Plants that press and stack sheet metal need a floor-standing, six-axis heavy-payload industrial arm with a suction gripper. It takes sheets off a conveyor, turns them and lays them down. The buyers are line builders who order in lots and refit the arm with other tools later, so it must carry far more than a sheet. Their own fitters service it. It plugs into a separate control cabinet with six servo drives, 24 V, RS-422 data and 6 bar air.

The maker is a machine builder that machines and assembles. No single tool may cost more than €40,000, and an assembly station has one hoist and two fitters.

| Need | Target or limit |
|---|---|
| Volume | 1,000 a year |
| Load at the tool flange, gripper included | 150 kg, centred 240 mm beyond the flange and 270 mm off its axis |
| Reach, base axis to wrist centre | 2,700 mm |
| Top speed, axes 1 to 6 | 110, 110, 100, 170, 170, 238°/s |
| Swing about the vertical | a full turn at least |
| Repeatability | ±0.15 mm |
| Mass with stand and gripper | 2,000 kg at most |
| Fixed foot with its sockets | within 1.4 × 1.4 m, on M20 floor anchors |
| Moving | truck forks of 150 × 60 mm |
| Sheets | from 800 × 450 mm, up to 19 kg; held if power or air fails |
| Tool face | ISO 9409-1-125-6-M10 |
| Surroundings | dust and splashes, IP65 |
| Safety | ISO 10218-1 |
| Service | any motor changed without taking the links apart |
| Works cost, without cabinet | €24,000 |

# The design

**What the load asks of each axis**

I number the axes A1 to A6 from the floor. A2 stands 350 mm out from A1. With a 1,250 mm link arm and a forearm of 1,100 mm, dropped 55 mm, the wrist centre reaches 350 + 1,250 + 1,101 = 2,701 mm. The flange is 230 mm further on.

- A6 holds 150 × 9.81 × 0.27 = 397 N m.
- A4 and A5 see a lever of √(470² + 270²) = 542 mm, so 798 N m.
- A3 sees 1,101 + 542 = 1,643 mm with the wrist tilted to put the load in line, so 2,420 N m.
- A2 sees 2,893 mm at full stretch, so 4,260 N m before the arm's own weight.

**Where the weight goes**

| Choice | Taken | Rejected, and why |
|---|---|---|
| Holding up A2 | springs pulling on the link arm | Motor alone: 4,260 N m of load already exceeds the 4,010 N m that A1's drive gives. Counterweight: 5,800 N m at 0.5 m needs 1,180 kg, which breaks the mass limit |
| Wrist motors | behind the elbow | On the wrist: three 12 kg motors moved 1.49 m forward cost A3 527 N m, 15% of its torque |
| A1 end stop | a pawl that swings aside | Fixed stop: dog and buffers take their width out of 360°, so a full turn is lost |
| Links beyond the shoulder | aluminium | Iron at the same walls weighs about 2.6 times as much |

Three nested springs give 83 N/mm. With the link arm level they pull 34 kN on a 171 mm lever, which is 5,800 N m. Fully back they pull about 24 kN on 164 mm, which is 4,000 N m. A2 can therefore use A1's motor and pinion, and one motor size at 2,000 a year serves the cost aim.

**Drives**

A1 to A3 have bought two-stage cycloidal reducers of 52 × 63 / 17 = 193 to 1. Load shared by many pins, and built-in main bearings, suit the repeatability target. The wrist has coaxial cycloidal units. Joint torque is motor torque × ratio × 0.8.

| Axis | Motor speed needed / allowed, rpm | Holding torque needed, N m | Drive gives, N m | Reducer rating, N m |
|---|---|---|---|---|
| A1 | 3,530 / 3,600 | none from gravity | 4,010 | 7,000 |
| A2 | 3,530 / 3,600 | about 3,500, an estimate | 4,010 | 4,900 |
| A3 | 3,210 / 3,300 | 2,420 and the arm's own | 3,550 | 3,700 |
| A4, A5 | 3,940 / 4,200 | 798 and the wrist's own | 890 | 900 |
| A6 | 4,165 / 4,200 | 397 | 670 | 900 |

Peaks are 2.5 times the drive figures, above the reducers' ratings, so the supplier must confirm them for acceleration.

**Three motions through one forearm**

The wrist motors stand in a row, 152 mm apart. The middle one drives a 12 mm shaft directly. The outer two drive 25 and 40 mm tubes round it through toothed belts. The 40 mm tube turns the A4 reducer. The others end in mitre gears, and a belt in each cheek takes them to the A5 pivot. Jack screws tension the motor belts and eccentric rollers the cheek belts. The A5 tube is fixed at its gear, and its tail bearing slides as the forearm warms.

**Stopping a loaded arm**

All six motors have brakes that close without power. A1 and A2 also have crash buffers: 95 kN over 48 mm takes 4.5 kJ. I estimate 5.3 kJ in A1 at full speed and load, with 1.3 kJ of it going into the brake. A runaway axis can arrive with its brake open, so no arm may ship until the A1 and A2 buffers take it all within their 48 mm, as A1's pawl has no room to swing further: more than 5,300 / 48 = 110 kN, not 95, plus the share of a motor that still drives, which is not yet known. That also covers A2's 3.9 kJ and the 0.7 kJ that gravity adds there; pawl, column and link arm must be checked for the higher force. A buffer is replaced after a hit. A3 and A5 have polyurethane buffers. A3's take 1 kJ; the load alone brings 150 × 1.643² × 1.745² / 2 = 617 J, and forearm, rotor, gravity and drive are still to be added. A5's take 100 J against 150 × 0.542² × 2.967² / 2 = 194 J from the load, so they must be larger, and sized for wrist, rotor and drive as well.

**Pieces and how they are made**

| Pieces | Material | Process, and what it asks of the shape |
|---|---|---|
| Base, column | ductile iron | sand cast; draft, raised pads for milling |
| Link arm, forearm, wrist housings | A356, T6 | sand cast round cores; core openings, ears or tie holes for clamping |
| Wrist covers | A356 | gravity die cast; 3° draft |
| Junction cover | A356 | sand cast |
| Plinth, fork pockets | S235, S355 brackets | cut, sawn and welded; brackets bent |
| Shroud, connector hood | DC01 | laser, rolled or folded |
| Gauge holders, loop guide, seam straps, connector and valve plates | S235 | laser, some bent |
| Spring barrel, trunnion housing | 6061-T6 | extruded, then machined |
| Gripper rails | 6063-T6 | extruded, drilled |
| Pinions, pins, tool flange | 42CrMo4 | turned; pinions hobbed and hardened |
| Wrist shafts | C45 | turned or ground, flats milled |
| A1 pawl | 450 HB wear steel | laser, ground |
| Counterbalance springs | spring steel | coiled, ends ground, peened |
| Gaskets | NBR | die cut |

Iron stays where weight moves least and costs less than aluminium. Sand patterns are meant to keep the large castings within the €40,000 tool limit; patterns, mould and extrusion dies have yet to be quoted. Motors, reducers, belts, mitre gears, bearings, buffers and the vacuum unit are bought.

**Foot, floor and forks**

The base stands on eight M24 bolts on a 960 mm circle. The plinth is 1,060 mm square, and eight tabs take sixteen M20 anchors. Tabs and sockets bring the foot to 1,200 × 1,270 mm. Two pockets on the column, 170 × 90 mm inside, take the forks.

**Cables through a full turn**

The harness winds in a 1.72 m loop round the base's pedestal, under a guide ring and behind the shroud. It rises into the column, runs round a ledge in conduit and climbs the link arm. Earth leads cross A1 to A3 from casting to casting. One board in a sealed box reads all six resolvers, so one data cable crosses A1 for them instead of six.

**Holding the sheet**

Six cups cover 700 × 400 mm. At 170 N each they hold 1,020 N against 186 N of sheet. At A1's full speed, 2.7 m out, the sheet pulls sideways with 19 × 2.7 × 1.92² = 189 N, which asks for friction of 189 / (1,020 − 186) = 0.23. Dry steel gives about 0.5, oily about 0.1, so oily sheets need a slower A1 or cups made for oil. The ejector sucks without current, and a non-return valve keeps the vacuum if air fails. The rails' bores carry the vacuum, and a rotary union takes it across A6.

**Assembly and service**

Link arm, wrist and counterbalance are built on benches, then hoisted on, which suits two fitters and one hoist. The order is plinth, base, A1 reducer, column, link arm, forearm, wrist, wrist motors, counterbalance, gripper, harness and covers. Each motor withdraws along its shaft after four screws; for the outer two wrist motors, the middle one comes out first, so that their jack screws can be reached and backed off. The arm is propped first, because the brake leaves with the motor, and A2 or A3 is drained. At A2 a prop is not enough: without load the arm's weight gives 3,500 + 5,800 − 4,260 = 5,040 N m at most, and the springs' 5,800 can throw it up. Before release it needs a locking pin from column to link arm that holds it both ways; its place and size have to be worked out, and until then A2's motor must not be taken out.

**Check against the brief**

| Target | Verdict |
|---|---|
| 1,000 a year | patterns, one mould and extrusions suit it; capacity to be proved |
| 150 kg load | to be tested. The motors hold the load on A3, A4, A5 and A6 with 1,130, 92, 92 and 273 N m left for the links' own weight; A2 rests on an estimate |
| Reach | met, 2,701 mm |
| Speeds | met axis by axis. With A4 and A5 also at full speed, A6's motor could need 4,220 rpm, so A6 is then trimmed by about 0.5% |
| Full turn | met, 370° |
| Repeatability | to be tested |
| Mass | the budget is 1,595 kg; the pieces may add up to about 1,795 kg. Both pass; to be weighed |
| Foot, anchors | size met, 1,200 × 1,270 mm, M20; the anchors' pull is to be worked out with the stronger buffers |
| Forks | size met, 170 × 90 mm inside; the forks must spread to 1,063 mm between centres; lifting to be tested |
| Sheets | size met; grip 5.5 times the weight, but oily sheets slip at full speed; holding time to be tested |
| Tool face | met: six M10 on a 125 mm circle, 80 mm register, 10 mm dowel hole |
| Cabinet | met: 36 ways for six drives and brakes, 17 pins for 24 V, RS-422 and valves, 8 mm air inlet |
| IP65 | seals at outputs and oil rooms; motor flanges, the joint of forearm and wrist tube and the flanges of the wrist reducers still need theirs in the model; to be tested |
| ISO 10218-1 | missed so far: the A1 and A2 buffers are too weak without the brakes, A5's are too weak for the load, and A3's are not fully worked out. Brakes, stops and earthing are provided; to be assessed with the cabinet |
| Motor change | missed at A2, until its locking pin is worked out; met on the other axes, with propping and draining |
| Cost | not costed; the shared A1/A2 motor, iron base and column, and sand patterns serve it |

Weak spots:
- The cable loop bends to 78 mm, where 7.5 × 13 = 98 mm is advised for the largest cable. The bend must be opened to 98 mm, or the cable's maker must approve 78 mm, before release. Its life needs a test, and it is a wear part.
- Some shrinkage is expected in the thick places of the column, forearm and wrist housing. The foundry must settle it on the first castings.
- The model still has the 95 kN buffers on A1 and A2, the 100 J ones on A5 and these thick places in the castings, and it lacks A2's locking pin and the seals named under IP65.

design.py (build123d, millimetres) builds the pieces and their assembly, and ends with product, the parts list, where each made piece names the folder of its shop programs. Its other words: bodies: what moves as one, the first standing still; joins: how the copies of a body hold; joints: a tree, each at 0 in the pose drawn; stops: copies that meet at the end of a range; loops: pins that close a linkage; couples: gears, screws, belts and cables; followers: pushed along until they touch; springs: their two ends; order: each copy with the way it comes from, and how far; show: about six seconds of the product at work; stands: false if it is held, hung or bolted down; mounted: what a wall, door or bench holds; pushed: stays until it is moved on; yearly: how many are made in a year; spec: the ratings, loads, sizes and flows of such a product; drives: what moves each axis; tools: tool points with their payload; harnesses: wires and cables with their ends, holds and runs, cut to length; tolerances: datums, sizes and fits that matter, by piece. Part 1 of 5:

FILE: design.py
"""Six-axis industrial robot, 150 kg payload and 2,700 mm reach, on its plinth and with a suction gripper."""

import math
from functools import cache
from typing import NamedTuple

from build123d import *


# ---------------------------------------------------------------- axes and pose
PLINTH_H = 203
A2_OUT, A2_UP = 350, 750
LINK_L = 1250
ARM_L, ARM_DROP = 1100, 55
FLANGE_L = 230
POSE = {"A1": -135, "A2": 41, "A3": -7, "A4": 25, "A5": 56, "A6": 0}  # all 0: link arm upright, forearm level, pointing to -y
LIMITS = {"A1": (-185, 185), "A2": (-56, 90), "A3": (-209, 65), "A4": (-350, 350), "A5": (-125, 125), "A6": (-350, 350)}

X, Y, Z = Vector(1, 0, 0), Vector(0, 1, 0), Vector(0, 0, 1)
BASE = Pos(0, 0, PLINTH_H)
COLUMN = BASE * Rot(0, 0, POSE["A1"] - 90)
LINK = COLUMN * Pos(A2_OUT, 0, A2_UP) * Rot(0, POSE["A2"], 0)
ARM = LINK * Pos(0, 0, LINK_L) * Rot(0, POSE["A3"], 0)
CENTRE = ARM * Pos(ARM_L, 0, -ARM_DROP)
WRIST = CENTRE * Rot(POSE["A4"], 0, 0)
SWING = WRIST * Rot(0, POSE["A5"], 0)
FLANGE = SWING * Rot(POSE["A6"], 0, 0)

# ---------------------------------------------------------------- shop standards
STOCK = 3  # on the cast faces that are machined
SPOT_FACE = 2  # how deep a seat is sunk into a cast face that has no stock
LEAD_IN = 0.5
EDGE_BREAK, DEBURR = 0.5, 0.2  # on cut edges that a hand meets: milled, and by hand where a piece is too long to tumble
PRESS = 0.01  # how much ground shafts are over size (k5), and the seats of bearings under size (M6)
HUB_FIT = 0.002  # how much the bores of gears are under size, as a share of the diameter (U7)
BOND = 0.03  # clearance of seats that get retaining compound
PLAY = 0.06  # clearance of spigots and running fits
FLOAT = 0.02  # how much a seat is over size in which a bearing slides (G7)
END_ROOM = 1  # along the axis, beside a shaft's end or a bearing that does not locate
GASKET_T, GASKET_SET = 2, 1.7  # flat gaskets, free and screwed down
O_RING_CORD, O_RING_DEPTH, O_RING_GROOVE, O_RING_LEAD_IN = 3, 2.4, 4, 1.5  # of the oil rooms: squeezed by a fifth, in a groove filled to three quarters
PITCH = {3: 0.5, 4: 0.7, 5: 0.8, 6: 1, 8: 1.25, 10: 1.5, 12: 1.75, 16: 2, 20: 2.5, 24: 3}
TAP_DRILL = {3: 2.5, 4: 3.3, 5: 4.2, 6: 5, 8: 6.8, 10: 8.5, 12: 10.2, 16: 14, 20: 17.5, 24: 21}
CLEAR = {3: 3.4, 4: 4.5, 5: 5.5, 6: 6.6, 8: 9, 10: 11, 12: 13.5, 16: 17.5, 20: 22, 24: 26}
CAP_HEAD = {3: (5.5, 2.5), 4: (7, 3), 5: (8.5, 4), 6: (10, 5), 8: (13, 6), 10: (16, 8), 12: (18, 10), 16: (24, 14), 20: (30, 17)}  # ISO 4762: head, key


class Seat(NamedTuple):
    """A round machined face or bore. at: the middle of its floor; out: toward the tool; core: what is already open."""

    at: Vector
    out: Vector
    d: float
    height: float
    core: float = 0
    lead_in: float = 0  # the height of the chamfered mouth, if it has one
    chamfer: float = LEAD_IN


class Groove(NamedTuple):
    """A circlip's groove in a bore."""

    at: Vector
    out: Vector
    d: float
    height: float


class Pad(NamedTuple):
    """A flat machined face, length along the x of facing(at, out)."""

    at: Vector
    out: Vector
    length: float
    width: float
    height: float


class Drilled(NamedTuple):
    """A drilled hole. at: its mouth; depth: of the full diameter; tap, thread: size and length of its thread."""

    at: Vector
    out: Vector
    d: float
    depth: float
    tap: int = 0
    thread: float = 0
    reamed: bool = False
    pitch: float = 0  # if it isn't the coarse one


def tapped(at, out, size, thread, pitch=0):
    return Drilled(Vector(at), out, size - pitch if pitch else TAP_DRILL[size], thread + math.ceil(3 * (pitch or PITCH[size])), size, thread, pitch=pitch)


def polar(radius, angle):
    return radius * math.cos(math.radians(angle)), radius * math.sin(math.radians(angle))


def evenly(count, start=0):
    return [start + 360 * k / count for k in range(count)]


def facing(at, out, x_dir=None):
    """The plane through at whose normal is out."""
    out = Vector(out).normalized()
    x_dir = Vector(x_dir) if x_dir is not None else Y if abs(out.X) > 0.9 else X
    return Plane(origin=at, x_dir=x_dir - out * x_dir.dot(out), z_dir=out)


def ring_of(plane, radius, angles):
    return [plane.from_local_coords((*polar(radius, a), 0)) for a in angles]


def point(frame, *xyz):
    return (frame * Pos(*xyz)).position if xyz else frame.position


def way(frame, *xyz):
    return point(frame, *xyz) - frame.position


# ---------------------------------------------------------------- sketches and features
def outline(plane, corners):
    """A polygon; a third number rounds that corner."""
    with BuildSketch(plane) as sketch:
        flat = [c[:2] for c in corners]
        anticlockwise = sum(a[0] * b[1] - a[1] * b[0] for a, b in zip(flat, flat[1:] + flat[:1])) > 0
        Polygon(*(flat if anticlockwise else flat[::-1]), align=None)
        for u, v, radius in (c for c in corners if len(c) == 3):
            fillet(sketch.vertices().sort_by_distance((u, v, 0))[0], radius)
    return sketch.sketch


def blended(plane, corners):
    """A section for lofts: a polygon whose corners (u, v, reach) flow into its sides."""
    ends = []
    for (*before, _), (*corner, reach), (*after, _) in zip(corners[-1:] + corners, corners, corners[1:] + corners[:1]):
        tip = Vector(*corner)
        back, on = ((Vector(*p) - tip).normalized() * reach for p in (before, after))
        ends.append((tip + back, tip + back * 0.448, tip + on * 0.448, tip + on))
    with BuildSketch(plane) as sketch:
        with BuildLine():
            for bend, following in zip(ends, ends[1:] + ends[:1]):
                Bezier(*bend)
                Line(bend[-1], following[0])
        make_face()
    return sketch.sketch


def circle(plane, d, bore=0, flat=0):
    """A disc or ring; flat: the distance of a driving flat from the axis, toward +x."""
    with BuildSketch(plane) as sketch:
        Circle(d / 2)
        if bore:
            Circle(bore / 2, mode=Mode.SUBTRACT)
        if flat:
            with Locations((flat + d / 2, 0)):
                Rectangle(d, d, mode=Mode.SUBTRACT)
    return sketch.sketch


def oblong(plane, u0, u1, v0, v1, radius=0):
    return outline(plane, [(u, v, radius) if radius else (u, v) for u, v in ((u0, v0), (u1, v0), (u1, v1), (u0, v1))])


def hexagon(plane, across, radius=0):
    return outline(plane, [(*polar(across / math.sqrt(3), a), radius)[: 3 if radius else 2] for a in evenly(6)])


def pear(plane, big, small, distance):
    """Two circles and their tangents: radius big at the origin, small at that distance along -x."""
    lean = 90 + math.degrees(math.asin((big - small) / distance))
    (bx, by), (sx, sy) = polar(big, lean), polar(small, lean)
    with BuildSketch(plane) as sketch:
        with BuildLine():
            ThreePointArc((bx, -by), (big, 0), (bx, by))
            Line((bx, by), (sx - distance, sy))
            ThreePointArc((sx - distance, sy), (-distance - small, 0), (sx - distance, -sy))
            Line((sx - distance, -sy), (bx, -by))
        make_face()
    return sketch.sketch


def boss(plane, d, start, end, mode=Mode.ADD, bore=0, flat=0):
    """A cylinder along the plane's normal."""
    extrude(circle(plane.offset(start), d, bore, flat), end - start, dir=plane.z_dir, mode=mode)


def bore(plane, d, start, end, flat=0):
    boss(plane, d, start, end, Mode.SUBTRACT, flat=flat)


def turned(profile, plane=Plane.XY, mode=Mode.ADD):
    """Revolves (radius, height) corners about the plane's normal."""
    section = Plane(origin=plane.origin, x_dir=plane.x_dir, z_dir=-plane.y_dir)
    revolve(outline(section, profile), Axis(plane.origin, plane.z_dir), mode=mode)


def stepped(start, steps, inside=False):
    """The (radius, height) line of a shaft or bore from (diameter, end) steps, with a lead-in on each edge that stands out."""
    sign, line = -1 if inside else 1, []
    for k, (d, end) in enumerate(steps):
        first = d and (k == 0 or sign * (d - steps[k - 1][0]) > 2 * LEAD_IN)
        last = d and (k == len(steps) - 1 or sign * (d - steps[k + 1][0]) > 2 * LEAD_IN)
        line += [(d / 2 - sign * LEAD_IN, start), (d / 2, start + LEAD_IN)] if first else [(d / 2, start)]
        line += [(d / 2, end - LEAD_IN), (d / 2 - sign * LEAD_IN, end)] if last else [(d / 2, end)]
        start = end
    return line


def shaft(start, steps, bores=()):
    """A turned piece along z from its outer and inner (diameter, end) steps."""
    turned(stepped(start, steps) + stepped(start, bores or [(0, steps[-1][1])], inside=True)[::-1])


@cache
def cut_shape(kind, *sizes):
    """What a seat, groove, pad or hole takes away, about its own origin."""
    cut = kind(None, None, *sizes)
    with BuildPart() as tool:
        if kind is Drilled:
            r = cut.d / 2
            mouth = [(r, -cut.thread), (cut.tap / 2, -cut.thread), (cut.tap / 2, 1)] if cut.tap else [(r, 1)]
            turned([(0, -cut.depth - 0.3 * cut.d), (r, -cut.depth), *mouth, (0, 1)])
        elif kind is Pad:
            extrude(oblong(Plane.XY, -cut.length / 2, cut.length / 2, -cut.width / 2, cut.width / 2, 10), cut.height)
        elif kind is Seat and cut.lead_in:
            r = cut.d / 2
            turned([(0, 0), (r, 0), (r, cut.lead_in - cut.chamfer), (r + cut.chamfer + LEAD_IN, cut.lead_in + LEAD_IN), (0, cut.lead_in + LEAD_IN)])
        else:
            boss(Plane.XY, cut.d, 0, cut.height)
    return tool.part


def machine(cuts):
    """Takes the listed seats, faces and holes out of the part."""
    add([facing(cut.at, cut.out) * cut_shape(type(cut), *cut[2:]) for cut in cuts], clean=False, mode=Mode.SUBTRACT)


def deburr(part, thickness):
    """Breaks the long square edges that laser or saw leave on a sheet or tube."""
    square = []
    for edge in part.edges().filter_by(lambda edge: edge.length > 2 * thickness and not edge.is_closed):
        normals = [face.normal_at(edge @ 0.5) for face in part.faces() if edge in face.edges()]
        if abs(normals[0].dot(normals[-1])) < 0.7:
            square.append(edge)
    chamfer(square, DEBURR)


def side(y):
    """The plane at y on which x runs right and z up; its normal is -y."""
    return Plane.XZ.offset(-y)


def across(x):
    """The plane at x on which y runs right and z up."""
    return Plane.YZ.offset(x)


def level(z):
    return Plane.XY.offset(z)


# ---------------------------------------------------------------- sizes of the bought drives
class Reducer(NamedTuple):
    """A two-stage cycloidal reducer. z runs from the carrier's face, where the motor is, to the spur gears.."""

    flange: float
    body: float
    carrier: float
    bearing: float
    flange_from: float
    flange_to: float
    length: float
    module: float
    screw: int
    case_r: float
    case_angles: tuple
    carrier_r: float
    carrier_angles: tuple
    through_bolts: bool = False
    oil_port: tuple = ()
    dowel_angles: tuple = ()
    face_rings: tuple = ()  # the centre and bore of each O-ring in the carrier's face


class Motor(NamedTuple):
    """A servo motor with brake and resolver. Its flange is z = 0 and its body lies toward -z."""

    square: float
    length: float
    spigot: float
    circle: float
    screw: int
    lug: float
    plug_way: tuple
    slide: float = 0  # how far it can shift each way in the slots of its flange


class WristReducer(NamedTuple):
    """A coaxial cycloidal reducer with a hollow input. z runs from the case's back to the output face."""

    flange: float = 190
    flange_t: float = 16
    body: float = 156
    pilot: float = 3
    length: float = 66
    carrier: float = 124
    case_r: float = 87
    carrier_r: float = 51
    hub: float = 52


A1_OIL_PORT, A1_DOWELS = polar(130, 60), (222, 318)  # the dowels take the two places of the screw ring that lie under the column's wall
A1_REDUCER = Reducer(490, 410, 380, 370, 24, 56, 120, 2, 16, 226, tuple(evenly(20, 9)), 165, tuple(a for a in evenly(30, 6) if a not in A1_DOWELS),
                     oil_port=A1_OIL_PORT, dowel_angles=A1_DOWELS, face_rings=((A1_OIL_PORT, 20),))
A2_REDUCER = Reducer(410, 340, 316, 310, 24, 56, 120, 2, 16, 188, tuple(evenly(16)), 140, tuple(evenly(16, 11.25)))
A3_REDUCER = Reducer(340, 284, 260, 254, 20, 46, 100, 1.5, 12, 156, tuple(evenly(16)), 92, tuple(a + b for a in evenly(3, 60) for b in (-18, -6, 6, 18)), True,
                     face_rings=(((0, 0), 150), ((0, 0), 210)))
WRIST_REDUCER = WristReducer()
WRIST_BOLTS, WRIST_DOWELS = evenly(12), (75, 255)
DOWEL_D, DOWEL_L = 8, 20  # in the outputs of A4 and A5
A1_DOWEL_D, A1_DOWEL_L = 16, 40
# Its register centres each carrier, so the dowels are diamond pins, which bear only round the axis: the play on their lands,
# the width of a land as a share of the diameter, and the zone in which their holes lie to the register.
DOWEL_PLAY, DOWEL_LAND, DOWEL_POSITION = 0.03, 0.25, 0.05
DOWEL_PRESS = 0.02  # a diamond pin's shank is ground to ISO 286 p6
PINION_TEETH, SPUR_TEETH, RING_PINS = 17, 63, 52
MAIN_RATIO = RING_PINS * SPUR_TEETH / PINION_TEETH
WRIST_RATIO = {"A4": 139, "A5": 139, "A6": 105}
BELT_PITCH, BELT_W, BELT_BACK, PULLEY_TEETH, PULLEY_W, PULLEY_D = 8, 20, 2.2, 22, 26, 54.65  # HTD 8M
REGISTER = 5  # how deep carriers and motor spigots sit in their seats

MAIN_MOTOR = Motor(190, 285, 180, 215, 12, 18, (0, 0, 1))
ELBOW_MOTOR = Motor(190, 230, 180, 215, 12, 18, (0, -1, 0))
WRIST_MOTOR = Motor(130, 285, 110, 145, 8, 13, (0, 0, 1), 3)
MOTOR_WALL = 35  # between motor flange and carrier at A1 and A2
ELBOW_FACE, ELBOW_MOTOR_Y = -140, 50

A1_DRIVE = facing((0, 0, 400), -Z, -X)  # in the column
A2_DRIVE = facing((A2_OUT, -65, A2_UP), -Y, -X)  # in the column
A3_DRIVE = facing((0, ELBOW_FACE, 0), -Y, -X)  # in the forearm


def motor_holes(motor, plane):
    """The tapped holes under a motor whose flange lies on the plane."""
    return [tapped(p, -plane.z_dir, motor.screw, 2 * motor.screw) for p in ring_of(plane, motor.circle / 2, evenly(4, 45))]


def dowel_holes(plane):
    """For the dowels of a wrist reducer whose output face lies on the plane."""
    return [Drilled(p, -plane.z_dir, DOWEL_D, DOWEL_L / 2 + 1, reamed=True) for p in ring_of(plane, WRIST_REDUCER.carrier_r, WRIST_DOWELS)]


def dowel_places(frame, holes, toward):
    """Diamond pins whose heads point that way along an axis through the frame's origin, and whose x points away from it."""
    return [frame * facing(hole.at, toward, hole.at).location for hole in holes]


# ---------------------------------------------------------------- end stops, mastering points and earthing points
# Stretched, at full speed and with the rated load, A1 carries 5.3 kJ and A2 3.9 kJ, rotors included; gravity adds 0.7 kJ at A2 during the overrun.
# Their buffers fold at an even 95 kN over 48 mm, which takes 4.5 kJ, and the brakes take 1.3 and 1.1 kJ on the way. A buffer that was hit is replaced
BUFFER_D, BUFFER_L, BUFFER_STUD = 60, 70, 12
ELBOW_BUFFER_D, ELBOW_BUFFER_L = 63, 50  # 1 kJ and 95 kN at half its length
WRIST_BUFFER_D, WRIST_BUFFER_L, WRIST_BUFFER_STUD = 40, 20, 8  # 100 J and 30 kN at a third of its length
OVERRUN = 2  # degrees from the end of a main axis's range to its buffer
STOP_HALF, HORN_HALF = 38, 26  # half the thickness of what carries the buffers of A3 and of A2
STOP_FACE, STRIKE_FACE = STOP_HALF + ELBOW_BUFFER_L, HORN_HALF + BUFFER_L
# A1 turns more than once round: a dog on the base swings a pawl of the column aside, on to one of two buffers
PAWL_ANGLE, PAWL_R, PAWL_Z, PAWL_T, PAWL_SWING, PAWL_PIVOT_D = 110, 280, 670, 24, 15, 24
PAWL_SHOULDER, PAWL_WASHER_T = 25.25, 0.3  # the ground pawl has 0.65 of end play between its two washers, on a milled boss
DOG_ANGLE, DOG_R, DOG_TOP = PAWL_ANGLE + 90, 275, 397
GAUGE_REACH, NOTCH_D, NOTCH_HEAD = 36, 8, 1  # from a cartridge's seat to the tip of its pin, which the probe pushes 4 further
GAUGE_SPAN = GAUGE_REACH + 1 + NOTCH_HEAD
GAUGE_BOSS, BOND_BOSS = 22, 4  # the diameter of the one, the height of the other


def gauge_hole(at, out, depth=GAUGE_REACH):
    return tapped(at, out, 12, min(14, depth), 1)._replace(depth=depth)


def notch_hole(gauge, zero=Location()):
    """Where the next link has its notch. zero: the place of the cartridge's link in that one, with their axis at 0."""
    return Drilled(point(zero, *(gauge.at - gauge.out * GAUGE_SPAN)), way(zero, *gauge.out), NOTCH_D, 8, reamed=True)


def gauge_seat(gauge):
    """The milled face under a cartridge."""
    return Seat(gauge.at, gauge.out, 29, STOCK + 1)


def bonding_hole(at, out):
    """For the lug of an earth lead."""
    return tapped(at, out, 6, 12)


def bonding_boss(hole, root):
    turned([(0, -root), (14, -root), (12, STOCK), (0, STOCK)], facing(hole.at, hole.out))


def bonding_seat(hole):
    """It is masked, and stays bare."""
    return Seat(hole.at, hole.out, 30, STOCK + 1)


A1_GAUGE = gauge_hole((*polar(DOG_R, PAWL_ANGLE + 180), DOG_TOP + GAUGE_SPAN), Z)
A1_NOTCH = notch_hole(A1_GAUGE, Rot(0, 0, -90))

# ---------------------------------------------------------------- plinth
PLINTH_W, PLINTH_T, PLINTH_CORNER = 1060, 25, 8
FOOT_SEAT_D, FOOT_SINK = 80, 2  # the seats of the base's feet are milled level after welding
# Two anchor tabs pass under each beam and are welded to both its webs. A crash of 49 kN m bends them with 60 MPa
TAB_L, TAB_W, TAB_T, TAB_CORNER, TAB_OUT, TAB_AT = 180, 160, 20, 8, 80, 330
TAB_HOLES = [(40, -45), (40, 45)]  # for M20 floor anchors
BEAM_W, BEAM_H, BEAM_WALL, BEAM_CORNER = 80, PLINTH_H + FOOT_SINK - PLINTH_T - TAB_T, 8, 12
FRAME_W = PLINTH_W - 20
FOOT_BOLTS = [polar(480, a + b) for a in evenly(4, 45) for b in (-7.5, 7.5)]
FOOT_PINS = [polar(480, a) for a in (45, 225)]  # a dowel, and a diamond pin that is relieved toward it
FOOT_PIN_D, FOOT_PIN_L = 16, 50
FOOT_SEATS = [Seat(Vector(x, y, 0), Z, FOOT_SEAT_D, FOOT_SINK) for x, y in FOOT_BOLTS]
FOOT_PIN_HOLES = [Drilled(Vector(x, y, FOOT_SINK), Z, FOOT_PIN_D, PLINTH_T + 5, reamed=True) for x, y in FOOT_PINS]
PLINTH_CUTS = [*FOOT_SEATS, *(tapped((x, y, 0), Z, 24, PLINTH_T + 6) for x, y in FOOT_BOLTS), *FOOT_PIN_HOLES]


def make_plinth_plate():
    with BuildPart() as plate:
        with BuildSketch(level(FOOT_SINK)):
            RectangleRounded(PLINTH_W, PLINTH_W, PLINTH_CORNER)
        extrude(amount=-PLINTH_T)
        chamfer(plate.faces().filter_by(Axis.Z).edges(), EDGE_BREAK)
        machine(PLINTH_CUTS)
    return plate.part


def make_plinth_beam():
    """A box section along x, mitred at both ends; its outer face is -y."""
    with BuildPart() as beam:
        with BuildSketch(Plane.YZ):
            RectangleRounded(BEAM_W, BEAM_H, BEAM_CORNER)
            RectangleRounded(BEAM_W - 2 * BEAM_WALL, BEAM_H - 2 * BEAM_WALL, BEAM_CORNER - BEAM_WALL, mode=Mode.SUBTRACT)
        extrude(amount=FRAME_W, both=True)
        for end in (1, -1):
            split(bisect_by=facing((end * (FRAME_W - BEAM_W) / 2, 0, 0), (-end, -1, 0)))
    return beam.part


def make_anchor_tab():
    with BuildPart() as tab:
        extrude(oblong(Plane.XY, TAB_OUT - TAB_L, TAB_OUT, -TAB_W / 2, TAB_W / 2, TAB_CORNER), TAB_T)
        with Locations(*TAB_HOLES):
            Hole(CLEAR[20] / 2)
    return tab.part


# ---------------------------------------------------------------- base and shroud
BASE_R, LOBE_R, LOBE_H, BOLT_SEAT = 470, 522, 50, 41
FOOT_H = FOOT_SINK + 5  # the cast underside stands that much clear of the plinth
SHROUD_FOOT, SHROUD_TOP, SHROUD_T = (428, 105), (394, 308), 2  # inner radius and height
SHROUD_GAP = 0.3  # degrees at each seam
SHROUD_PLAY = 0.07  # on the rim, for a rolled cone is not quite round
TROUGH_FLOOR, RIM_TOP = FOOT_H + 25, 132  # the floor carries the tilting moment from the pedestal to the rim
PEDESTAL_TOP = A1_DRIVE.origin.Z - A1_REDUCER.flange_to
DOG_FOOT, SWELL_AT, SWELL_LESS = PEDESTAL_TOP - 4, 150, 98  # the pedestal swells out under the dog, on a radius that much less than its own
SUMP = 250  # the floor of the oil room under the reducer
SHELF_TOP, SHELF_Y = 30, 510  # carries the connector box
CABLE_PORT, CABLE_PORT_D = Vector(0, 460, 68), 56
FRONT_SCALLOP = Vector(0, -463, 0)


def shroud_r(z):
    return SHROUD_FOOT[0] + (SHROUD_TOP[0] - SHROUD_FOOT[0]) * (z - SHROUD_FOOT[1]) / (SHROUD_TOP[1] - SHROUD_FOOT[1])


SHROUD_LEAN = math.degrees(math.atan(shroud_r(0) - shroud_r(1)))


def on_shroud(angle, z=117):
    """A point of the shroud's inner face, and the normal there."""
    return Vector(*polar(shroud_r(z), angle), z), Vector(*polar(1, angle), math.tan(math.radians(SHROUD_LEAN))).normalized()


SHROUD_ANGLES = (6, 90, 174)
SHROUD_HOLES = [tapped(*on_shroud(a + half), 6, 12) for half in (0, 180) for a in SHROUD_ANGLES]
# A strap behind each seam joins the upper corners of the halves
STRAP_W, STRAP_H, STRAP_T, STRAP_Z, STRAP_PITCH, STRAP_SPREAD = 52, 44, 4, 262, 20, 2
STRAP = facing(*on_shroud(0, STRAP_Z), Y).offset(-SHROUD_PLAY)
STRAP_R = round(shroud_r(STRAP_Z) / math.cos(math.radians(SHROUD_LEAN))) - 4
SEAM_HOLES = [tapped(*on_shroud(a + half, STRAP_Z + s * STRAP_PITCH / 2), 6, STRAP_T + 2) for half in (0, 180) for a in (STRAP_SPREAD, 180 - STRAP_SPREAD) for s in (-1, 1)]
STRAP_CUTS = [hole for hole in SEAM_HOLES if hole.at.X > 0]
SHROUD_CUTS = [Drilled(h.at + h.out * SHROUD_T, h.out, 7, 5) for h in SHROUD_HOLES + SEAM_HOLES if h.at.Y > 0]
A1_CASE_HOLES = [tapped(p, Z, 16, 32) for p in ring_of(level(PEDESTAL_TOP), A1_REDUCER.case_r, A1_REDUCER.case_angles)]
SHELF_HOLES = [tapped((x, 488, SHELF_TOP), Z, 8, 14) for x in (-150, 150)]
BASE_DRAINS = [polar(320, a) for a in evenly(6, DOG_ANGLE + 30)]
BASE_CLIP_HOLE = tapped((*polar(368, 30), TROUGH_FLOOR), Z, 8, 16)
BASE_BONDS = [bonding_hole((*polar(r, a), TROUGH_FLOOR + BOND_BOSS), Z) for r, a in ((286, 10), (364, 50))]
# A ring round the pedestal, level with the column's ledge, roofs the trough: it keeps the cable loop's upper leg away from dog, pawl and gauge.
LOOP_GUIDE_R, LOOP_GUIDE_Z, LOOP_GUIDE_T, LOOP_GUIDE_ANGLES = 315, 312, 4, (54, 126, 270, 342)
LOOP_TAB_R, LOOP_TAB_W, LOOP_TAB_H, LOOP_TAB_HOLE = 248.5, 24, 28, 18
LOOP_GUIDE_HOLES = [tapped((*polar(LOOP_TAB_R, a), LOOP_GUIDE_Z + LOOP_TAB_HOLE), Vector(polar(1, a)), 6, 14) for a in LOOP_GUIDE_ANGLES]
A1_DRAIN = tapped((0, -250, SUMP + 8), -Y, 16, 18, 1.5)._replace(depth=62)  # behind the front half of the shroud
BASE_CUTS = [
    Seat(Vector(0, 0, PEDESTAL_TOP), Z, 504, STOCK + 1, 404),
    Seat(Vector(0, 0, PEDESTAL_TOP - 70), Z, A1_REDUCER.body, 70, 394, lead_in=70, chamfer=O_RING_LEAD_IN),
    Pad(Vector(0, 492, SHELF_TOP), Z, 400, 44, STOCK + 1), Seat(A1_NOTCH.at, Z, 60, STOCK + 1),
    *(Seat(Vector(x, y, 0), -Z, 74, STOCK) for x, y in FOOT_BOLTS),
    *(Seat(Vector(x, y, BOLT_SEAT), Z, 52, LOBE_H - BOLT_SEAT + 1) for x, y in FOOT_BOLTS),
    *(Drilled(Vector(x, y, BOLT_SEAT), Z, CLEAR[24], BOLT_SEAT + 2) for x, y in FOOT_BOLTS),
    *(Drilled(Vector(x, y, 0), -Z, FOOT_PIN_D, LOBE_H + 2, reamed=True) for x, y in FOOT_PINS),
    *(Drilled(Vector(x, y, TROUGH_FLOOR), Z, CLEAR[6], TROUGH_FLOOR) for x, y in BASE_DRAINS),
    Drilled(CABLE_PORT, Y, CABLE_PORT_D, 66),
    *A1_CASE_HOLES, *SHROUD_HOLES, *SHELF_HOLES, BASE_CLIP_HOLE, A1_DRAIN, A1_NOTCH, *map(bonding_seat, BASE_BONDS), *BASE_BONDS, *LOOP_GUIDE_HOLES,
]


def pedestal_section(z, radius):
    """Round, with a smooth swell toward the dog: the cable loop finds no edge on it."""
    return pear(level(z).rotated((0, 0, DOG_ANGLE - 180)), radius, radius - SWELL_LESS, SWELL_AT)


def base_room():
    """The hollow under the pedestal, which reaches up into its swell."""
    with BuildPart() as room:
        loft([pedestal_section(0, 240), pedestal_section(SUMP - 16, 234)], ruled=True)
        fillet(room.faces().sort_by(Axis.Z)[-1].edges(), 20)
        with BuildSketch(level(SUMP - 50).rotated((0, 0, DOG_ANGLE))) as crescent:
            with Locations((SWELL_AT - 12, 0)):
                Circle(244 - SWELL_LESS)
            Circle(220, mode=Mode.SUBTRACT)
            fillet([tip for tip in crescent.vertices() if abs(tip.Y) > 1], 8)
        extrude(amount=94, taper=1.2)
    return room.part


@cache
def cast_base():
    """A ring with four bolt lobes round a pedestal; the trough between them holds the cable loop."""
    rim = [(shroud_r(z) - SHROUD_PLAY, z) for z in (SHROUD_FOOT[1], RIM_TOP)]
    with BuildPart() as base:
        turned([(0, FOOT_H), (BASE_R + 1, FOOT_H), (BASE_R, 34, 6), (451, 46, 10), (438, SHROUD_FOOT[1], 5), *rim, (0, RIM_TOP)])
        for angle in evenly(4, 45):
            lobe = outline(level(FOOT_H).rotated((0, 0, angle)), [(340, -270), (LOBE_R, -105, 70), (LOBE_R, 105, 70), (340, 270)])
            extrude(lobe, LOBE_H - FOOT_H, taper=4)
        extrude(oblong(level(FOOT_H), -190, 190, 380, SHELF_Y, 20), SHELF_TOP + STOCK - FOOT_H, taper=2)
        with BuildSketch(level(FOOT_H)), Locations(*FOOT_BOLTS):
            Circle(35)
        extrude(amount=-FOOT_H - STOCK, taper=5)
        turned([(0, TROUGH_FLOOR), (404, TROUGH_FLOOR, 24), (408, RIM_TOP + 1), (0, RIM_TOP + 1)], mode=Mode.SUBTRACT)
        loft([pedestal_section(TROUGH_FLOOR, 255), pedestal_section(DOG_FOOT, 248)], ruled=True)
        floor = base.faces().filter_by(Axis.Z).filter_by_position(Axis.Z, TROUGH_FLOOR - 0.1, TROUGH_FLOOR + 0.1)[0]
        fillet(floor.inner_wires()[0].edges(), 12)
        turned([(0, DOG_FOOT), (247.5, DOG_FOOT), (247, PEDESTAL_TOP + STOCK), (0, PEDESTAL_TOP + STOCK)])
        turned([(0, SUMP), (199, SUMP, 10), (202, PEDESTAL_TOP + STOCK), (0, PEDESTAL_TOP + STOCK)], mode=Mode.SUBTRACT)
        loft([oblong(level(z).rotated((0, 0, DOG_ANGLE)), DOG_R - deep, DOG_R + deep, -wide, wide, 6) for z, deep, wide in ((DOG_FOOT, 21, 32), (DOG_TOP + STOCK, 20, 19.4))])
        turned([(0, 28), (25, 28, 5), (28, RIM_TOP), (0, RIM_TOP)], facing(FRONT_SCALLOP, Z, -Y), Mode.SUBTRACT)
        for hole in BASE_BONDS:
            bonding_boss(hole, BOND_BOSS + 1)
        add(base_room(), mode=Mode.SUBTRACT)
    return base.part


def make_base():
    with BuildPart() as base:
        add(cast_base())
        machine(BASE_CUTS)
    return base.part


def loop_guide_ring():
    with BuildSketch() as ring:
        Circle(LOOP_GUIDE_R)
        add(pear(Plane.XY.rotated((0, 0, DOG_ANGLE - 180)), LOOP_TAB_R + 12, LOOP_TAB_R + 3 - SWELL_LESS, SWELL_AT), mode=Mode.SUBTRACT)
    return ring.sketch


def make_loop_guide():
    t, r = LOOP_GUIDE_T, LOOP_TAB_R
    with BuildPart() as guide:
        extrude(loop_guide_ring(), t)
        for angle in LOOP_GUIDE_ANGLES:
            tab = outline(Plane.XZ.rotated((0, 0, angle)), [(r, 0, 2 * t), (r + 20, 0), (r + 20, t), (r + t, t, t), (r + t, LOOP_TAB_H), (r, LOOP_TAB_H)])
            extrude(tab, LOOP_TAB_W / 2, both=True)
            bore(facing(Z * LOOP_TAB_HOLE, polar(1, angle)), CLEAR[6], r - 1, r + t + 1)
    return guide.part


def make_shroud():
    """Half of the cone round the cable loop."""
    out, up = polar(SHROUD_T, SHROUD_LEAN)
    wall = [SHROUD_FOOT, (SHROUD_FOOT[0] + out, SHROUD_FOOT[1] + up), (SHROUD_TOP[0] + out, SHROUD_TOP[1] + up), SHROUD_TOP]
    with BuildPart() as shroud:
        revolve(outline(Plane.XZ.rotated((0, 0, SHROUD_GAP / 2)), wall), Axis.Z, 180 - SHROUD_GAP)
        machine(SHROUD_CUTS)
    return shroud.part


def make_seam_strap():
    with BuildPart() as strap:
        boss(facing(STRAP.offset(-STRAP_R).origin, STRAP.y_dir, Y), 2 * STRAP_R, -STRAP_H / 2, STRAP_H / 2, bore=2 * (STRAP_R - STRAP_T))
        extrude(oblong(STRAP, -STRAP_W / 2, STRAP_W / 2, -STRAP_H, STRAP_H), 2 * STRAP_T, both=True, mode=Mode.INTERSECT)
        machine(STRAP_CUTS)
    return strap.part


# ---------------------------------------------------------------- rotating column
LEDGE_Z, LEDGE_T = 315, 18
LEDGE_TOP = LEDGE_Z + LEDGE_T
LEDGE_FLAT = 455  # the casting lies on it while the seat of A2 is milled
TUB_R, TUB_WALL, DECK_TOP = 350, 14, 425
WALL_Y, A2_WALL_Y = (-117, -103), (-70, -40)  # the right wall of the motor well, and the wall that carries A2
HOOD_R, RECESS_R = (240, 208), 186
MOUTH = facing((140, 330, 0), (*polar(1, 83), 0))  # where the recess of the A2 motor opens
TUB_RIM = [(-360, 668), (-260, 680), (-144, 728), (22, 838), (195, 912), (360, 932)]
FRAME_Y, FRAME_TOP, FRAME_BACK, FRAME_LEAN = (-144, 200), 690, -285, 10
FRAME_FACE = facing((-408, 45, 500), (-math.cos(math.radians(FRAME_LEAN)), 0, math.sin(math.radians(FRAME_LEAN))), -Y)
BOARD_WALL, BOARD_ROOM_Y = FRAME_BACK - 14, (-85, 175)
TRUNNION = Vector(-339, -295, 650)  # 696 from A2
CRADLE_IN, CRADLE_OUT = -470, -512
# The tray is a closed box, and a gusset ties the solid upright to it, so both trunnions stay in line with their bushes under the springs' pull.
TRAY_FROM, TRAY_L, TRAY_TOP, TRAY_ROOF, GUSSET_L = TRUNNION.X + 50, 415, 505, 16, 210
TRUNNION_FACES = (FRAME_Y[0] - 4, CRADLE_IN + 4)  # milled pads
FORK_Z, FORK_BOLT_X, FORK_PAD_Y = 468, 85, (356, -535)
CONDUIT_R, CONDUIT_PORT, CONDUIT_PORT_D = 420, Vector(-362, FRAME_Y[1], 392), 80
RIB_W, RIB_Y, RIB_TOP = 48, 350, 645
HOOD_BOSSES = [facing((A2_OUT, 205, A2_UP), Z.rotate(Axis.Y, -lean)).offset(HOOD_R[1] + 7) for lean in (28, 60)]
FRAME_BOSS, CRADLE_BEAD = facing((-335, 160, FRAME_TOP + 12), Z), facing((TRUNNION.X - 53, -200, 0), Z)
FRAME_BLEND, HOOD_BLEND, BLEND_SINK = 45, 20, 0.3
# Two blank plates: the rating plate on a pad of the tub, and the cable plate in a window over the conduit. Each one's place, width and height
PLATES = {"Rating plate": (facing((*polar(TUB_R + 1.5, 133), 564), (*polar(1, 133), 0), (*polar(1, 223), 0)), 90, 66), "Cable plate": (facing((-358, FRAME_Y[1] - 4, 468), Y, -X), 56, 32)}
PLATE_T, PLATE_MARGIN = 1, 5
PLATE_SCREWS = {name: [(x * (w / 2 - PLATE_MARGIN), y * (h / 2 - PLATE_MARGIN)) for x in (-1, 1) for y in rows] for (name, (_, w, h)), rows in zip(PLATES.items(), ((-1, 1), (0,)))}
PLATE_HOLES = [tapped(plane.from_local_coords(p), plane.z_dir, 3, 6) for name, (plane, _, _) in PLATES.items() for p in PLATE_SCREWS[name]]
BUFFER_LEAN = -22  # from upright about A2
A2_BUFFER = Plane(Pos(A2_OUT, -64, A2_UP) * Rot(0, BUFFER_LEAN, 0) * Pos(0, 0, 244))
# The buffers of A2 sit on a horn of the casting, which their 95 kN bend with 105 MPa
HORN = [(-108, -5, 14), (-108, 56, 26), (-30, 56, 40), (48, -8), (48, -20), (-53, -20), (-53, -5)]
HORN_ROOT = [(-20, 62, 46), (38, HORN_HALF - 2, -14)]  # height, half width, and how far it runs on to the hood
PAWL = Plane(Rot(0, 0, PAWL_ANGLE - 90) * Pos(0, PAWL_R, PAWL_Z) * Rot(90, 0, 0))  # z points to A1
PAWL_REACH, PAWL_LEVER = 84, 205  # where its flank stands, upright, at the end of its swing
PAWL_FLANK = [(30, 30, 28), *((*tuple(Vector(PAWL_REACH, -depth).rotate(Axis.Z, -PAWL_SWING))[:2], 20) for depth in (165, 244)), (18, -320, 12)]
PAWL_MIDDLE, PAWL_ABUTMENT = PAWL.offset(PAWL_SHOULDER / 2), PAWL_REACH + BUFFER_L
ABUTMENT_FROM = 231  # from A1 to the inner faces of the buffers' abutments
A1_BUFFER_HOLES = [tapped(PAWL_MIDDLE.from_local_coords((s * PAWL_ABUTMENT, -PAWL_LEVER)), PAWL.x_dir * -s, BUFFER_STUD, 16) for s in (1, -1)]
PAWL_SEAT = Seat(PAWL.origin, PAWL.z_dir, 62, STOCK + 1)
PAWL_HOLE = tapped(PAWL.origin, PAWL.z_dir, 20, 32)
BOARD_W, BOARD_H, BOARD_T, STANDOFF_H = 170, 100, 1.6, 10
ENCLOSURE = facing((BOARD_WALL, 45, 585), -X, -Y)  # the board's sealed box
ENCLOSURE_W, ENCLOSURE_H, ENCLOSURE_DEPTH, ENCLOSURE_WALL = 200, 124, 82, 4
BOARD = ENCLOSURE.offset(ENCLOSURE_WALL + STANDOFF_H)
BOARD_HOLES = [(x * (BOARD_W / 2 - 5), y * (BOARD_H / 2 - 5)) for x in (-1, 0, 1) for y in (-1, 1)]
BOARD_PLUGS = {f"J{k}": (22 * place - 70, -20) for place, k in enumerate((7, 1, 2, 3, 4, 5, 6))}
DATA_NETS = ("+24V", "GND", "TX+", "TX-", "RX+", "RX-")


def resolver_nets(axis):
    """Excitation, cosine, sine and the winding's temperature sensor, each a pair."""
    return *(f"{winding}{axis}{pole}" for winding in ("EXC", "COS", "SIN") for pole in "+-"), f"TEMP{axis}", "GND"


A1_MOTOR_SEAT, A2_MOTOR_SEAT = A1_DRIVE.offset(-MOTOR_WALL), A2_DRIVE.offset(-MOTOR_WALL)
MAIN_MOTOR_HOLES = motor_holes(MAIN_MOTOR, A1_MOTOR_SEAT) + motor_holes(MAIN_MOTOR, A2_MOTOR_SEAT)
# The ring of screws goes all round; the hood overhangs it, so their seats are faced from below, through the holes
A1_CARRIER_HOLES = [Drilled(p, -Z, CLEAR[16], MOTOR_WALL + 1) for p in ring_of(A1_DRIVE, A1_REDUCER.carrier_r, A1_REDUCER.carrier_angles)]
A1_SCREW_SEATS = [Seat(hole.at + Z * (MOTOR_WALL - SPOT_FACE), Z, 26, SPOT_FACE + 1) for hole in A1_CARRIER_HOLES]
A1_DOWEL_HOLES = [Drilled(p, -Z, A1_DOWEL_D, A1_DOWEL_L / 2 + 1, reamed=True) for p in ring_of(A1_DRIVE, A1_REDUCER.carrier_r, A1_DOWELS)]
COLUMN_BONDS = [bonding_hole((x, y, DECK_TOP + BOND_BOSS), Z) for x, y in ((-185, 85), (-160, 128))]
TRUNNION_PADS = [Pad(Vector(TRUNNION.X, y + s * 12, TRUNNION.Z - 34), Z, 90, 24, 68) for y, s in zip(TRUNNION_FACES, (-1, 1))]
A2_CARRIER_HOLES = [Drilled(p, Y, CLEAR[16], MOTOR_WALL + 1) for p in ring_of(A2_MOTOR_SEAT, A2_REDUCER.carrier_r, A2_REDUCER.carrier_angles)]
A1_FILLER = tapped(A1_MOTOR_SEAT.from_local_coords(A1_REDUCER.oil_port), Z, 16, 18, 1.5)._replace(depth=MOTOR_WALL + 1)
COVER_SCREWS = [(x, y) for x in (-139, 139) for y in (-115, 145)]
FRAME_HOLES = [tapped(FRAME_FACE.from_local_coords(p), FRAME_FACE.z_dir, 6, 14) for p in COVER_SCREWS]
STANDOFF_HOLES = [tapped(ENCLOSURE.from_local_coords(p), -X, 3, 8) for p in BOARD_HOLES]
FORK_HOLES = [tapped((x, y, FORK_Z), Y if y > 0 else -Y, 20, 30) for y in FORK_PAD_Y for x in (-FORK_BOLT_X, FORK_BOLT_X)]
# For the brackets of a dress pack; plugs keep them clean
SPARE_HOLES = [*(tapped((x, RIB_Y, RIB_TOP), Y, 16, 12) for x in (-FORK_BOLT_X, FORK_BOLT_X)), *(tapped((x, FRAME_Y[1], z), Y, 16, 12) for x, z in ((-326, 625), (-358, 655)))]
A2_BUFFER_HOLES = [tapped(A2_BUFFER.from_local_coords((s * HORN_HALF, -76, 25)), A2_BUFFER.x_dir * s, BUFFER_STUD, 15) for s in (1, -1)]
LEDGE_CLIP_ANGLES = (100, 40, -15)
LEDGE_CLIP_HOLES = [tapped((*polar(CONDUIT_R - 50, a), LEDGE_TOP), Z, 8, 21) for a in LEDGE_CLIP_ANGLES]
LOOP_CLIP_HOLE, LOOP_CLIP_WAY = tapped((*polar(367, 126), LEDGE_Z), -Z, 8, 21), polar(1, 12)  # the clamp points in toward the pedestal, round which the loop winds
DECK_DRAINS = [Drilled(p, Z, CLEAR[6], 24) for p in ring_of(level(DECK_TOP), 270, (62, 73, 147, 158, 235, 255, 275, 305))]
HOOD_DRAINS = [Drilled(p, -Y, CLEAR[6], 32) for p in ring_of(A2_DRIVE.offset(REGISTER), 174, evenly(8, 90))]
A2_EAR = side(WALL_Y[0]).shift_origin((A2_OUT, WALL_Y[0], A2_UP)).rotated((0, 70, 0))  # over the link arm's front lug
LUG_FACE, LUG_T = A2_DRIVE.origin.Y - A2_REDUCER.flange_to - 1, 36
A2_GAUGE = gauge_hole(A2_EAR.from_local_coords((0, 270, WALL_Y[0] - LUG_FACE + SPOT_FACE - GAUGE_SPAN)), Y)
A2_NOTCH = notch_hole(A2_GAUGE, Pos(-A2_OUT, 0, -A2_UP))


def carrier_seat(plane, reducer):
    return Seat(plane.origin, plane.z_dir, reducer.carrier, REGISTER, 60, lead_in=REGISTER)


def spigot_seat(plane, motor):
    return Seat(plane.offset(REGISTER).origin, -plane.z_dir, motor.spigot, REGISTER, 60, lead_in=REGISTER)


A1_MOTOR_CUTS = [Pad(A1_MOTOR_SEAT.origin, Z, 186, 186, STOCK + 1), spigot_seat(A1_MOTOR_SEAT, MAIN_MOTOR)]
COLUMN_CUTS = [
    *A1_MOTOR_CUTS, Seat(A2_MOTOR_SEAT.origin, Y, 324, STOCK + 1, 60), spigot_seat(A2_MOTOR_SEAT, MAIN_MOTOR),
    carrier_seat(A1_DRIVE, A1_REDUCER), carrier_seat(A2_DRIVE, A2_REDUCER),
    Drilled(Vector(TRUNNION.X, CRADLE_OUT, TRUNNION.Z), -Y, 40, TRUNNION_FACES[0] - CRADLE_OUT + 50, reamed=True), *TRUNNION_PADS, *A1_SCREW_SEATS,
    *DECK_DRAINS, *HOOD_DRAINS, *A1_CARRIER_HOLES, *A2_CARRIER_HOLES, *MAIN_MOTOR_HOLES, *FRAME_HOLES, *STANDOFF_HOLES, *FORK_HOLES,
    *A2_BUFFER_HOLES, *LEDGE_CLIP_HOLES, LOOP_CLIP_HOLE, A1_GAUGE, A2_GAUGE, A1_FILLER, *A1_BUFFER_HOLES, PAWL_HOLE, *SPARE_HOLES,
    *A1_DOWEL_HOLES, PAWL_SEAT, gauge_seat(A1_GAUGE), gauge_seat(A2_GAUGE), *map(bonding_seat, COLUMN_BONDS), *COLUMN_BONDS, *PLATE_HOLES,
]


def tub_wall():
    """The wall round the A1 motor, whose rim sweeps up to the top of the hood."""
    with BuildPart() as tub:
        revolve(oblong(Plane.XZ.rotated((0, 0, -18)), TUB_R - TUB_WALL, TUB_R, DECK_TOP - 30, 1000), Axis.Z, 170)
        with BuildSketch(side(400)):
            with BuildLine():
                Spline(*TUB_RIM)
                Polyline(TUB_RIM[-1], (360, 1100), (-360, 1100), TUB_RIM[0])
            make_face()
        extrude(amount=600, dir=-Y, mode=Mode.SUBTRACT)
        rim = tub.faces().filter_by(GeomType.EXTRUSION)[0]
        fillet([edge for edge in rim.edges() if edge.length > 50], 5)
    return tub.part


def hood():
    """The collar round the A2 reducer and its motor, with the wall between them."""
    room, edge, (back, floor), seat = A2_REDUCER.flange / 2 + 6, WALL_Y[0] - 1, A2_WALL_Y, A2_MOTOR_SEAT.origin.Y + STOCK
    with BuildPart() as collar:
        turned([(0, back), (room, back), (room, edge), (HOOD_R[0], edge), (HOOD_R[0], -5, 20), (222, 25, 60), (HOOD_R[1], 200, 900), (HOOD_R[1], 400),
                (RECESS_R, 400), (RECESS_R + 4, 200, 900), (204, 15, 40), (222, -12, 10), (222, floor, 10), (159, floor, 4), (159, seat), (0, seat)], facing((A2_OUT, 0, A2_UP), Y, -Z))
        split(bisect_by=MOUTH, keep=Keep.BOTTOM)
        fillet(collar.faces().filter_by(MOUTH).edges(), 7)
    return collar.part


def junction_frame():
    """The box at the rear that holds the resolver board and the harness's branches."""
    foot, top = (FRAME_FACE.origin.X + (z - FRAME_FACE.origin.Z) * math.tan(math.radians(FRAME_LEAN)) for z in (LEDGE_Z + 4, FRAME_TOP))
    with BuildPart() as frame:
        extrude(outline(side(FRAME_Y[1]), [(FRAME_BACK, LEDGE_Z + 4), (FRAME_BACK, FRAME_TOP + 8), (top, FRAME_TOP), (foot, LEDGE_Z + 4)]), FRAME_Y[1] - FRAME_Y[0])
        fillet(frame.edges().filter_by(Axis.Y).sort_by(Axis.Z)[-2:], 24)
        fillet(frame.faces().filter_by(Axis.Y).edges(), 6)
    return frame.part


def cradle():
    """The bow under the counterbalance, with the outer trunnion's eye and its gusset, and the boxed tray out to the right fork pocket."""
    under = [(-140, 322), (-340, 322, 260), (CRADLE_OUT, 392, 90)]
    outside, inside = CRADLE_OUT + 2, CRADLE_OUT + 22  # the faces of the tray's wall
    with BuildPart() as bow:
        extrude(outline(across(TRUNNION.X - 58), [*under, (CRADLE_OUT, 720), (CRADLE_IN, 720), (CRADLE_IN, 445, 70), (-310, 385, 200), (-140, 410)]), 116)
        extrude(outline(side(-100), [(TRUNNION.X - 56, 300), (TRUNNION.X + 56, 300), (TRUNNION.X + 56, 520, 200), (TRUNNION.X + 42, 696, 40), (TRUNNION.X - 42, 696, 40), (TRUNNION.X - 56, 520, 200)]), 450, mode=Mode.INTERSECT)
        extrude(outline(across(TRUNNION.X - 34), [(-160, 340), (-336, 340, 240), (CRADLE_IN + 6, 392, 40), (CRADLE_IN + 6, 590), (-160, 590)]), 68, mode=Mode.SUBTRACT)
        tray = outline(across(TRAY_FROM), [(-140, 324), (-339, 324, 258), (outside, 393, 88), (outside, TRAY_TOP, 6), (inside, TRAY_TOP, 20), (-350, DECK_TOP, 120), (-140, DECK_TOP)])
        room = outline(across(TRAY_FROM), [(-140, 344), (-335, 344, 238), (inside, 406, 68), (inside, TRAY_TOP - TRAY_ROOF - 2, 10), (-354, DECK_TOP - TRAY_ROOF, 136), (-140, DECK_TOP - TRAY_ROOF)])
        extrude(tray - room, TRAY_L, dir=X)
        extrude(outline(side(CRADLE_IN - 2), [(TRUNNION.X + 24, TRAY_TOP - 20), (TRUNNION.X + GUSSET_L, TRAY_TOP - 20), (TRUNNION.X + GUSSET_L, TRAY_TOP - 10), (TRUNNION.X + 24, TRUNNION.Z + 34)]), CRADLE_IN - 2 - outside)
    return bow.part


def horn():
    """The stop of A2, which reaches out over the link arm's foot."""
    with BuildPart() as stop:
        extrude(outline(Plane(A2_BUFFER.location * Plane.YZ.location), HORN), HORN_HALF, both=True)
        loft([oblong(A2_BUFFER.offset(z), -half, half, -42, end, 10) for z, half, end in HORN_ROOT])
    return stop.part

def frame_blend():
    """Where the tub runs into the junction frame."""
    reach, y = TUB_R + FRAME_BLEND - BLEND_SINK, FRAME_Y[1] + FRAME_BLEND - BLEND_SINK
    angle = 180 - math.degrees(math.asin(y / reach))
    centre, corner = polar(reach, angle), polar(TUB_R - TUB_WALL / 2, angle + 5)
    with BuildPart() as blend:
        extrude(outline(level(LEDGE_TOP - 2), [centre, (centre[0], corner[1]), corner, polar(TUB_R - TUB_WALL / 2, angle)]), TUB_RIM[0][1] - LEDGE_TOP, dir=Z)
        bore(facing(centre, Z), 2 * FRAME_BLEND, LEDGE_Z, FRAME_TOP)
    return blend.part


def hood_blend():
    """Where the hood runs into the right wall."""
    r, y, leg = HOOD_R[0] - BLEND_SINK, WALL_Y[1] - BLEND_SINK, HOOD_BLEND + 1
    with BuildPart() as blend:
        section = outline(facing((A2_OUT, 0, A2_UP), Z.rotate(Axis.Y, -215), X.rotate(Axis.Y, -215)), [(r, y, HOOD_BLEND), (r, y + leg), (r - 4, y + leg), (r - 4, y - 4), (r + leg, y - 4), (r + leg, y)])
        revolve(section, Axis((A2_OUT, 0, A2_UP), Y), 66)
    return blend.part


@cache
def cast_column():
    with BuildPart() as column:
        extrude(pear(facing((*polar(42, 88), LEDGE_Z), Z, (*polar(1, 88), 0)), 420, 406, 42), LEDGE_T)
        fillet(column.faces().filter_by(Axis.Z).edges(), 6)
        split(bisect_by=side(LEDGE_FLAT))
        turned([(0, LEDGE_Z + 2), (TUB_R + 10, LEDGE_Z + 2), (TUB_R + 10, LEDGE_TOP), (TUB_R, LEDGE_TOP, 6), (TUB_R, DECK_TOP, 14), (0, DECK_TOP)], Plane.XY.rotated((0, 0, 180)))
        add(tub_wall())
        extrude(outline(side(WALL_Y[1]), [(-300, 410), (-300, 694), (0, 824, 500), (240, 958), (A2_OUT, A2_UP), (470, 548), (326, 450, 60), (326, 410)]), WALL_Y[1] - WALL_Y[0])
        bore(facing((A2_OUT, 0, A2_UP), Y), 2 * RECESS_R + 40, 0, 400)
        bore(facing((A2_OUT, 0, A2_UP), Y), 2 * HOOD_R[0] - 24, -200, 0)
        add(hood())
        add(junction_frame())
        add(cradle())
        add(frame_blend())
        add(hood_blend())
        turned([(0, 326), (10, 326, 6), (10, 398, 6), (0, 398)], CRADLE_BEAD)
        for (plane, w, h), depth, mode in zip(PLATES.values(), (-8, 5), (Mode.ADD, Mode.SUBTRACT)):
            extrude(oblong(plane, -w / 2 - 3, w / 2 + 3, -h / 2 - 3, h / 2 + 3, 6), depth, mode=mode)
        for hole in FORK_HOLES:
            turned([(0, 0), (29, 0), (33, -40, 8), (0, -40)], facing(hole.at, hole.out))
        with BuildSketch(side(RIB_Y)), Locations(*((x, (FORK_Z + RIB_TOP) / 2) for x in (-FORK_BOLT_X, FORK_BOLT_X))):
            SlotCenterToCenter(RIB_TOP - FORK_Z, RIB_W, rotation=90)
        extrude(amount=28)
        for plane in (*HOOD_BOSSES, FRAME_BOSS):
            turned([(0, 0), (20, 0, 4), (26, -12), (0, -12)], plane)
        for y, s in zip(TRUNNION_FACES, (-1, 1)):
            boss(facing((TRUNNION.X, y, TRUNNION.Z), Y * s), 64, -8, STOCK)
        for hole in COLUMN_BONDS:
            bonding_boss(hole, BOND_BOSS + 1)
        # The seats of the stops and the gauge cartridges
        add(horn())
        extrude(outline(A2_EAR.offset(-1), [(-30, 230), (30, 230), (18, 290, 16), (-18, 290, 16)]), WALL_Y[0] + 2 - A2_GAUGE.at.Y)
        boss(facing(A2_GAUGE.at, Y), GAUGE_BOSS, -2, STOCK)
        boss(facing(A1_GAUGE.at, Z), 38, -14, STOCK)
        turned([(0, STOCK), (27, STOCK), (44, PAWL_R - TUB_R + 8), (0, PAWL_R - TUB_R + 8)], PAWL)
        for s in (1, -1):
            extrude(outline(level(DECK_TOP - 4).rotated((0, 0, PAWL_ANGLE - 90)), [(s * (PAWL_ABUTMENT + x), *rest) for x, *rest in ((0, ABUTMENT_FROM, 3), (0, 302), (60, 262), (45, ABUTMENT_FROM, 20))]), 78)
        extrude(oblong(facing(PAWL_MIDDLE.origin, Z, PAWL.x_dir).offset(DECK_TOP + 1 - PAWL_Z), -160, 160, -18, 18, 8), -24, mode=Mode.SUBTRACT)
        # The boss of the A1 motor, and the room of its reducer
        boss(Plane.XY, 366, DECK_TOP - 5, A1_MOTOR_SEAT.origin.Z)
        extrude(oblong(level(A1_MOTOR_SEAT.origin.Z), -90, 90, -90, 90, 24), STOCK)
        turned([(0, 300), (TUB_R - TUB_WALL, 300), (TUB_R - TUB_WALL, DECK_TOP - 20, 10), (230, DECK_TOP - 20, 20), (205, A1_DRIVE.origin.Z - REGISTER), (0, A1_DRIVE.origin.Z - REGISTER)], mode=Mode.SUBTRACT)
        for plane in (A1_DRIVE, A2_DRIVE):
            bore(plane, 70, -MOTOR_WALL - 10, 10)
        # Cable ways: the junction room, and its openings to the trough, the conduit, the well and the recess
        extrude(oblong(across(BOARD_WALL), *BOARD_ROOM_Y, 348, 650, 14), -200, mode=Mode.SUBTRACT)
        extrude(oblong(level(300), -385, BOARD_WALL - 3, -80, 90, 25), 60, mode=Mode.SUBTRACT)
        bore(facing(CONDUIT_PORT, Y), CONDUIT_PORT_D, -40, 10)
        extrude(oblong(across(BOARD_WALL - 5), -20, 140, 440, 520, 25), 30, mode=Mode.SUBTRACT)
        extrude(oblong(facing((A2_OUT, 70, A2_UP), (-1, 0, -1), Y).offset(150), -60, 60, -50, 50, 35), 100, mode=Mode.SUBTRACT)
    return column.part


def make_column():
    with BuildPart() as column:
        add(cast_column())
        machine(COLUMN_CUTS)
    return column.part


def make_blank_plate(name):
    with BuildPart() as plate:
        with BuildSketch():
            RectangleRounded(*PLATES[name][1:], 3)
        extrude(amount=PLATE_T)
        with Locations(*PLATE_SCREWS[name]):
            Hole(CLEAR[3] / 2)
    return plate.part


# ---------------------------------------------------------------- link arm
LINK_INNER, LINK_PARTING, LINK_WALL = -190, -216, 14
# Rows up the shank: height, rear face, front face, outer face
LINK_ROWS = [(-150, -40, 140, -300), (-20, -92, 214, -368), (150, -78, 256, -414), (350, -52, 268, -425), (580, -78, 244, -402), (810, -118, 208, -367), (1030, -152, 178, -330), (1250, -166, 166, -304)]
FOOT_R, FOOT_FACE, FOOT_BACK = 214, A2_DRIVE.origin.Y - A2_REDUCER.flange_to, -265
HEAD_R, HEAD_FACE, HEAD_BACK, HEAD_BORE = 174, ELBOW_FACE - A3_REDUCER.flange_to, -326, 260
CRANK_R, CRANK_ANGLE = 178, 186  # the counterbalance's pin; it passes its dead centre with the link arm nearly upright
CRANK_PIN = Vector(polar(CRANK_R, CRANK_ANGLE)[0], TRUNNION.Y + 20, polar(CRANK_R, CRANK_ANGLE)[1])
HEAD = Vector(0, 0, LINK_L)
# Each lug's plane lies as the column's horn does when the lug meets its buffer
A2_LUGS = {s: side(LUG_FACE).rotated((0, BUFFER_LEAN - limit + s * OVERRUN, 0)) for s, limit in zip((1, -1), LIMITS["A2"])}
# A long fin with a rounded root, which a buffer's 95 kN bend with 60 MPa; the rear one is as thick as the counterbalance lets pass
LUG_OUTLINE = [(10, 200), (STRIKE_FACE, 214, 26), (STRIKE_FACE, 297, 6), (165, 266, 60), (255, 150, 80), (206, 0)]
FRONT_LUG_T = 56
A3_LUG, A3_LUG_FACE = 72, -183  # from the forearm's top; opposite the link arm in the middle of the range
A3_EAR = side(A3_LUG_FACE - GAUGE_SPAN).shift_origin(HEAD + Y * (A3_LUG_FACE - GAUGE_SPAN)).rotated((0, A3_LUG, 0))
A3_GAUGE = gauge_hole(A3_EAR.from_local_coords((0, 208)), -Y)
A3_NOTCH = notch_hole(A3_GAUGE, Pos(-HEAD))
CORE_HOLES = [facing((48, LINK_INNER, 745), Y), facing((100, -422, 270), -Y), facing((25, -334, 960), -Y)]
CORE_HOLE_D = 50
A2_CASE_HOLES = [tapped(p, Y, 16, 42) for p in ring_of(side(FOOT_FACE), A2_REDUCER.case_r, A2_REDUCER.case_angles)]
A3_CASE_HOLES = [tapped(p + HEAD, Y, 12, 33) for p in ring_of(side(HEAD_FACE), A3_REDUCER.case_r, A3_REDUCER.case_angles)]
HEAD_COVER_R, HEAD_COVER_ANGLES = 140, evenly(8, 22.5)
HEAD_COVER_HOLES = [tapped(p + HEAD, -Y, 6, 14) for p in ring_of(side(HEAD_BACK), HEAD_COVER_R, HEAD_COVER_ANGLES)]
A3_BUFFER = facing((0, LINK_INNER + 2, LINK_L - 218), Y)
STOP_SCREWS = [(x, y) for x in (-21, 21) for y in (-20, 20)]
A3_BUFFER_HOLES = [tapped(A3_BUFFER.from_local_coords(p), Y, 16, 36) for p in STOP_SCREWS]
LINK_CLIP_HOLES = [tapped((150, -424, 450), -Y, 8, 30), tapped((110, -390, 720), -Y, 8, 30)]
LINK_BONDS = [bonding_hole((95, -420, 530), -Y), bonding_hole((60, -408, 625), -Y)]
HEAD_EAR = Vector(0, LINK_PARTING + 8, LINK_L + HEAD_R + 10)  # with a lug, it holds the casting on the machine
LINK_TIE_HOLES = [Drilled(p, Y, CLEAR[6], LUG_T + 2) for p in (HEAD_EAR, *(A2_LUGS[-1].from_local_coords(p) for p in ((-222, 150), (-222, 105))))]
# With the link arm upright, the drain is the lowest point of A2's oil room
A2_LEVEL = tapped((-122, FOOT_BACK + 2, 50), -Y, 16, 24, 1.5)
A2_PORTS = [tapped(out * FOOT_R + Y * (FOOT_FACE - 76), out, 16, 18, 1.5)._replace(depth=54) for out in (-Z, (Z - X).normalized())]
A2_GAUGE_TRACK = Pad(Vector(250, A2_NOTCH.at.Y, 40), Y, 60, 250, SPOT_FACE + 1)  # all of the lug that passes under the pin
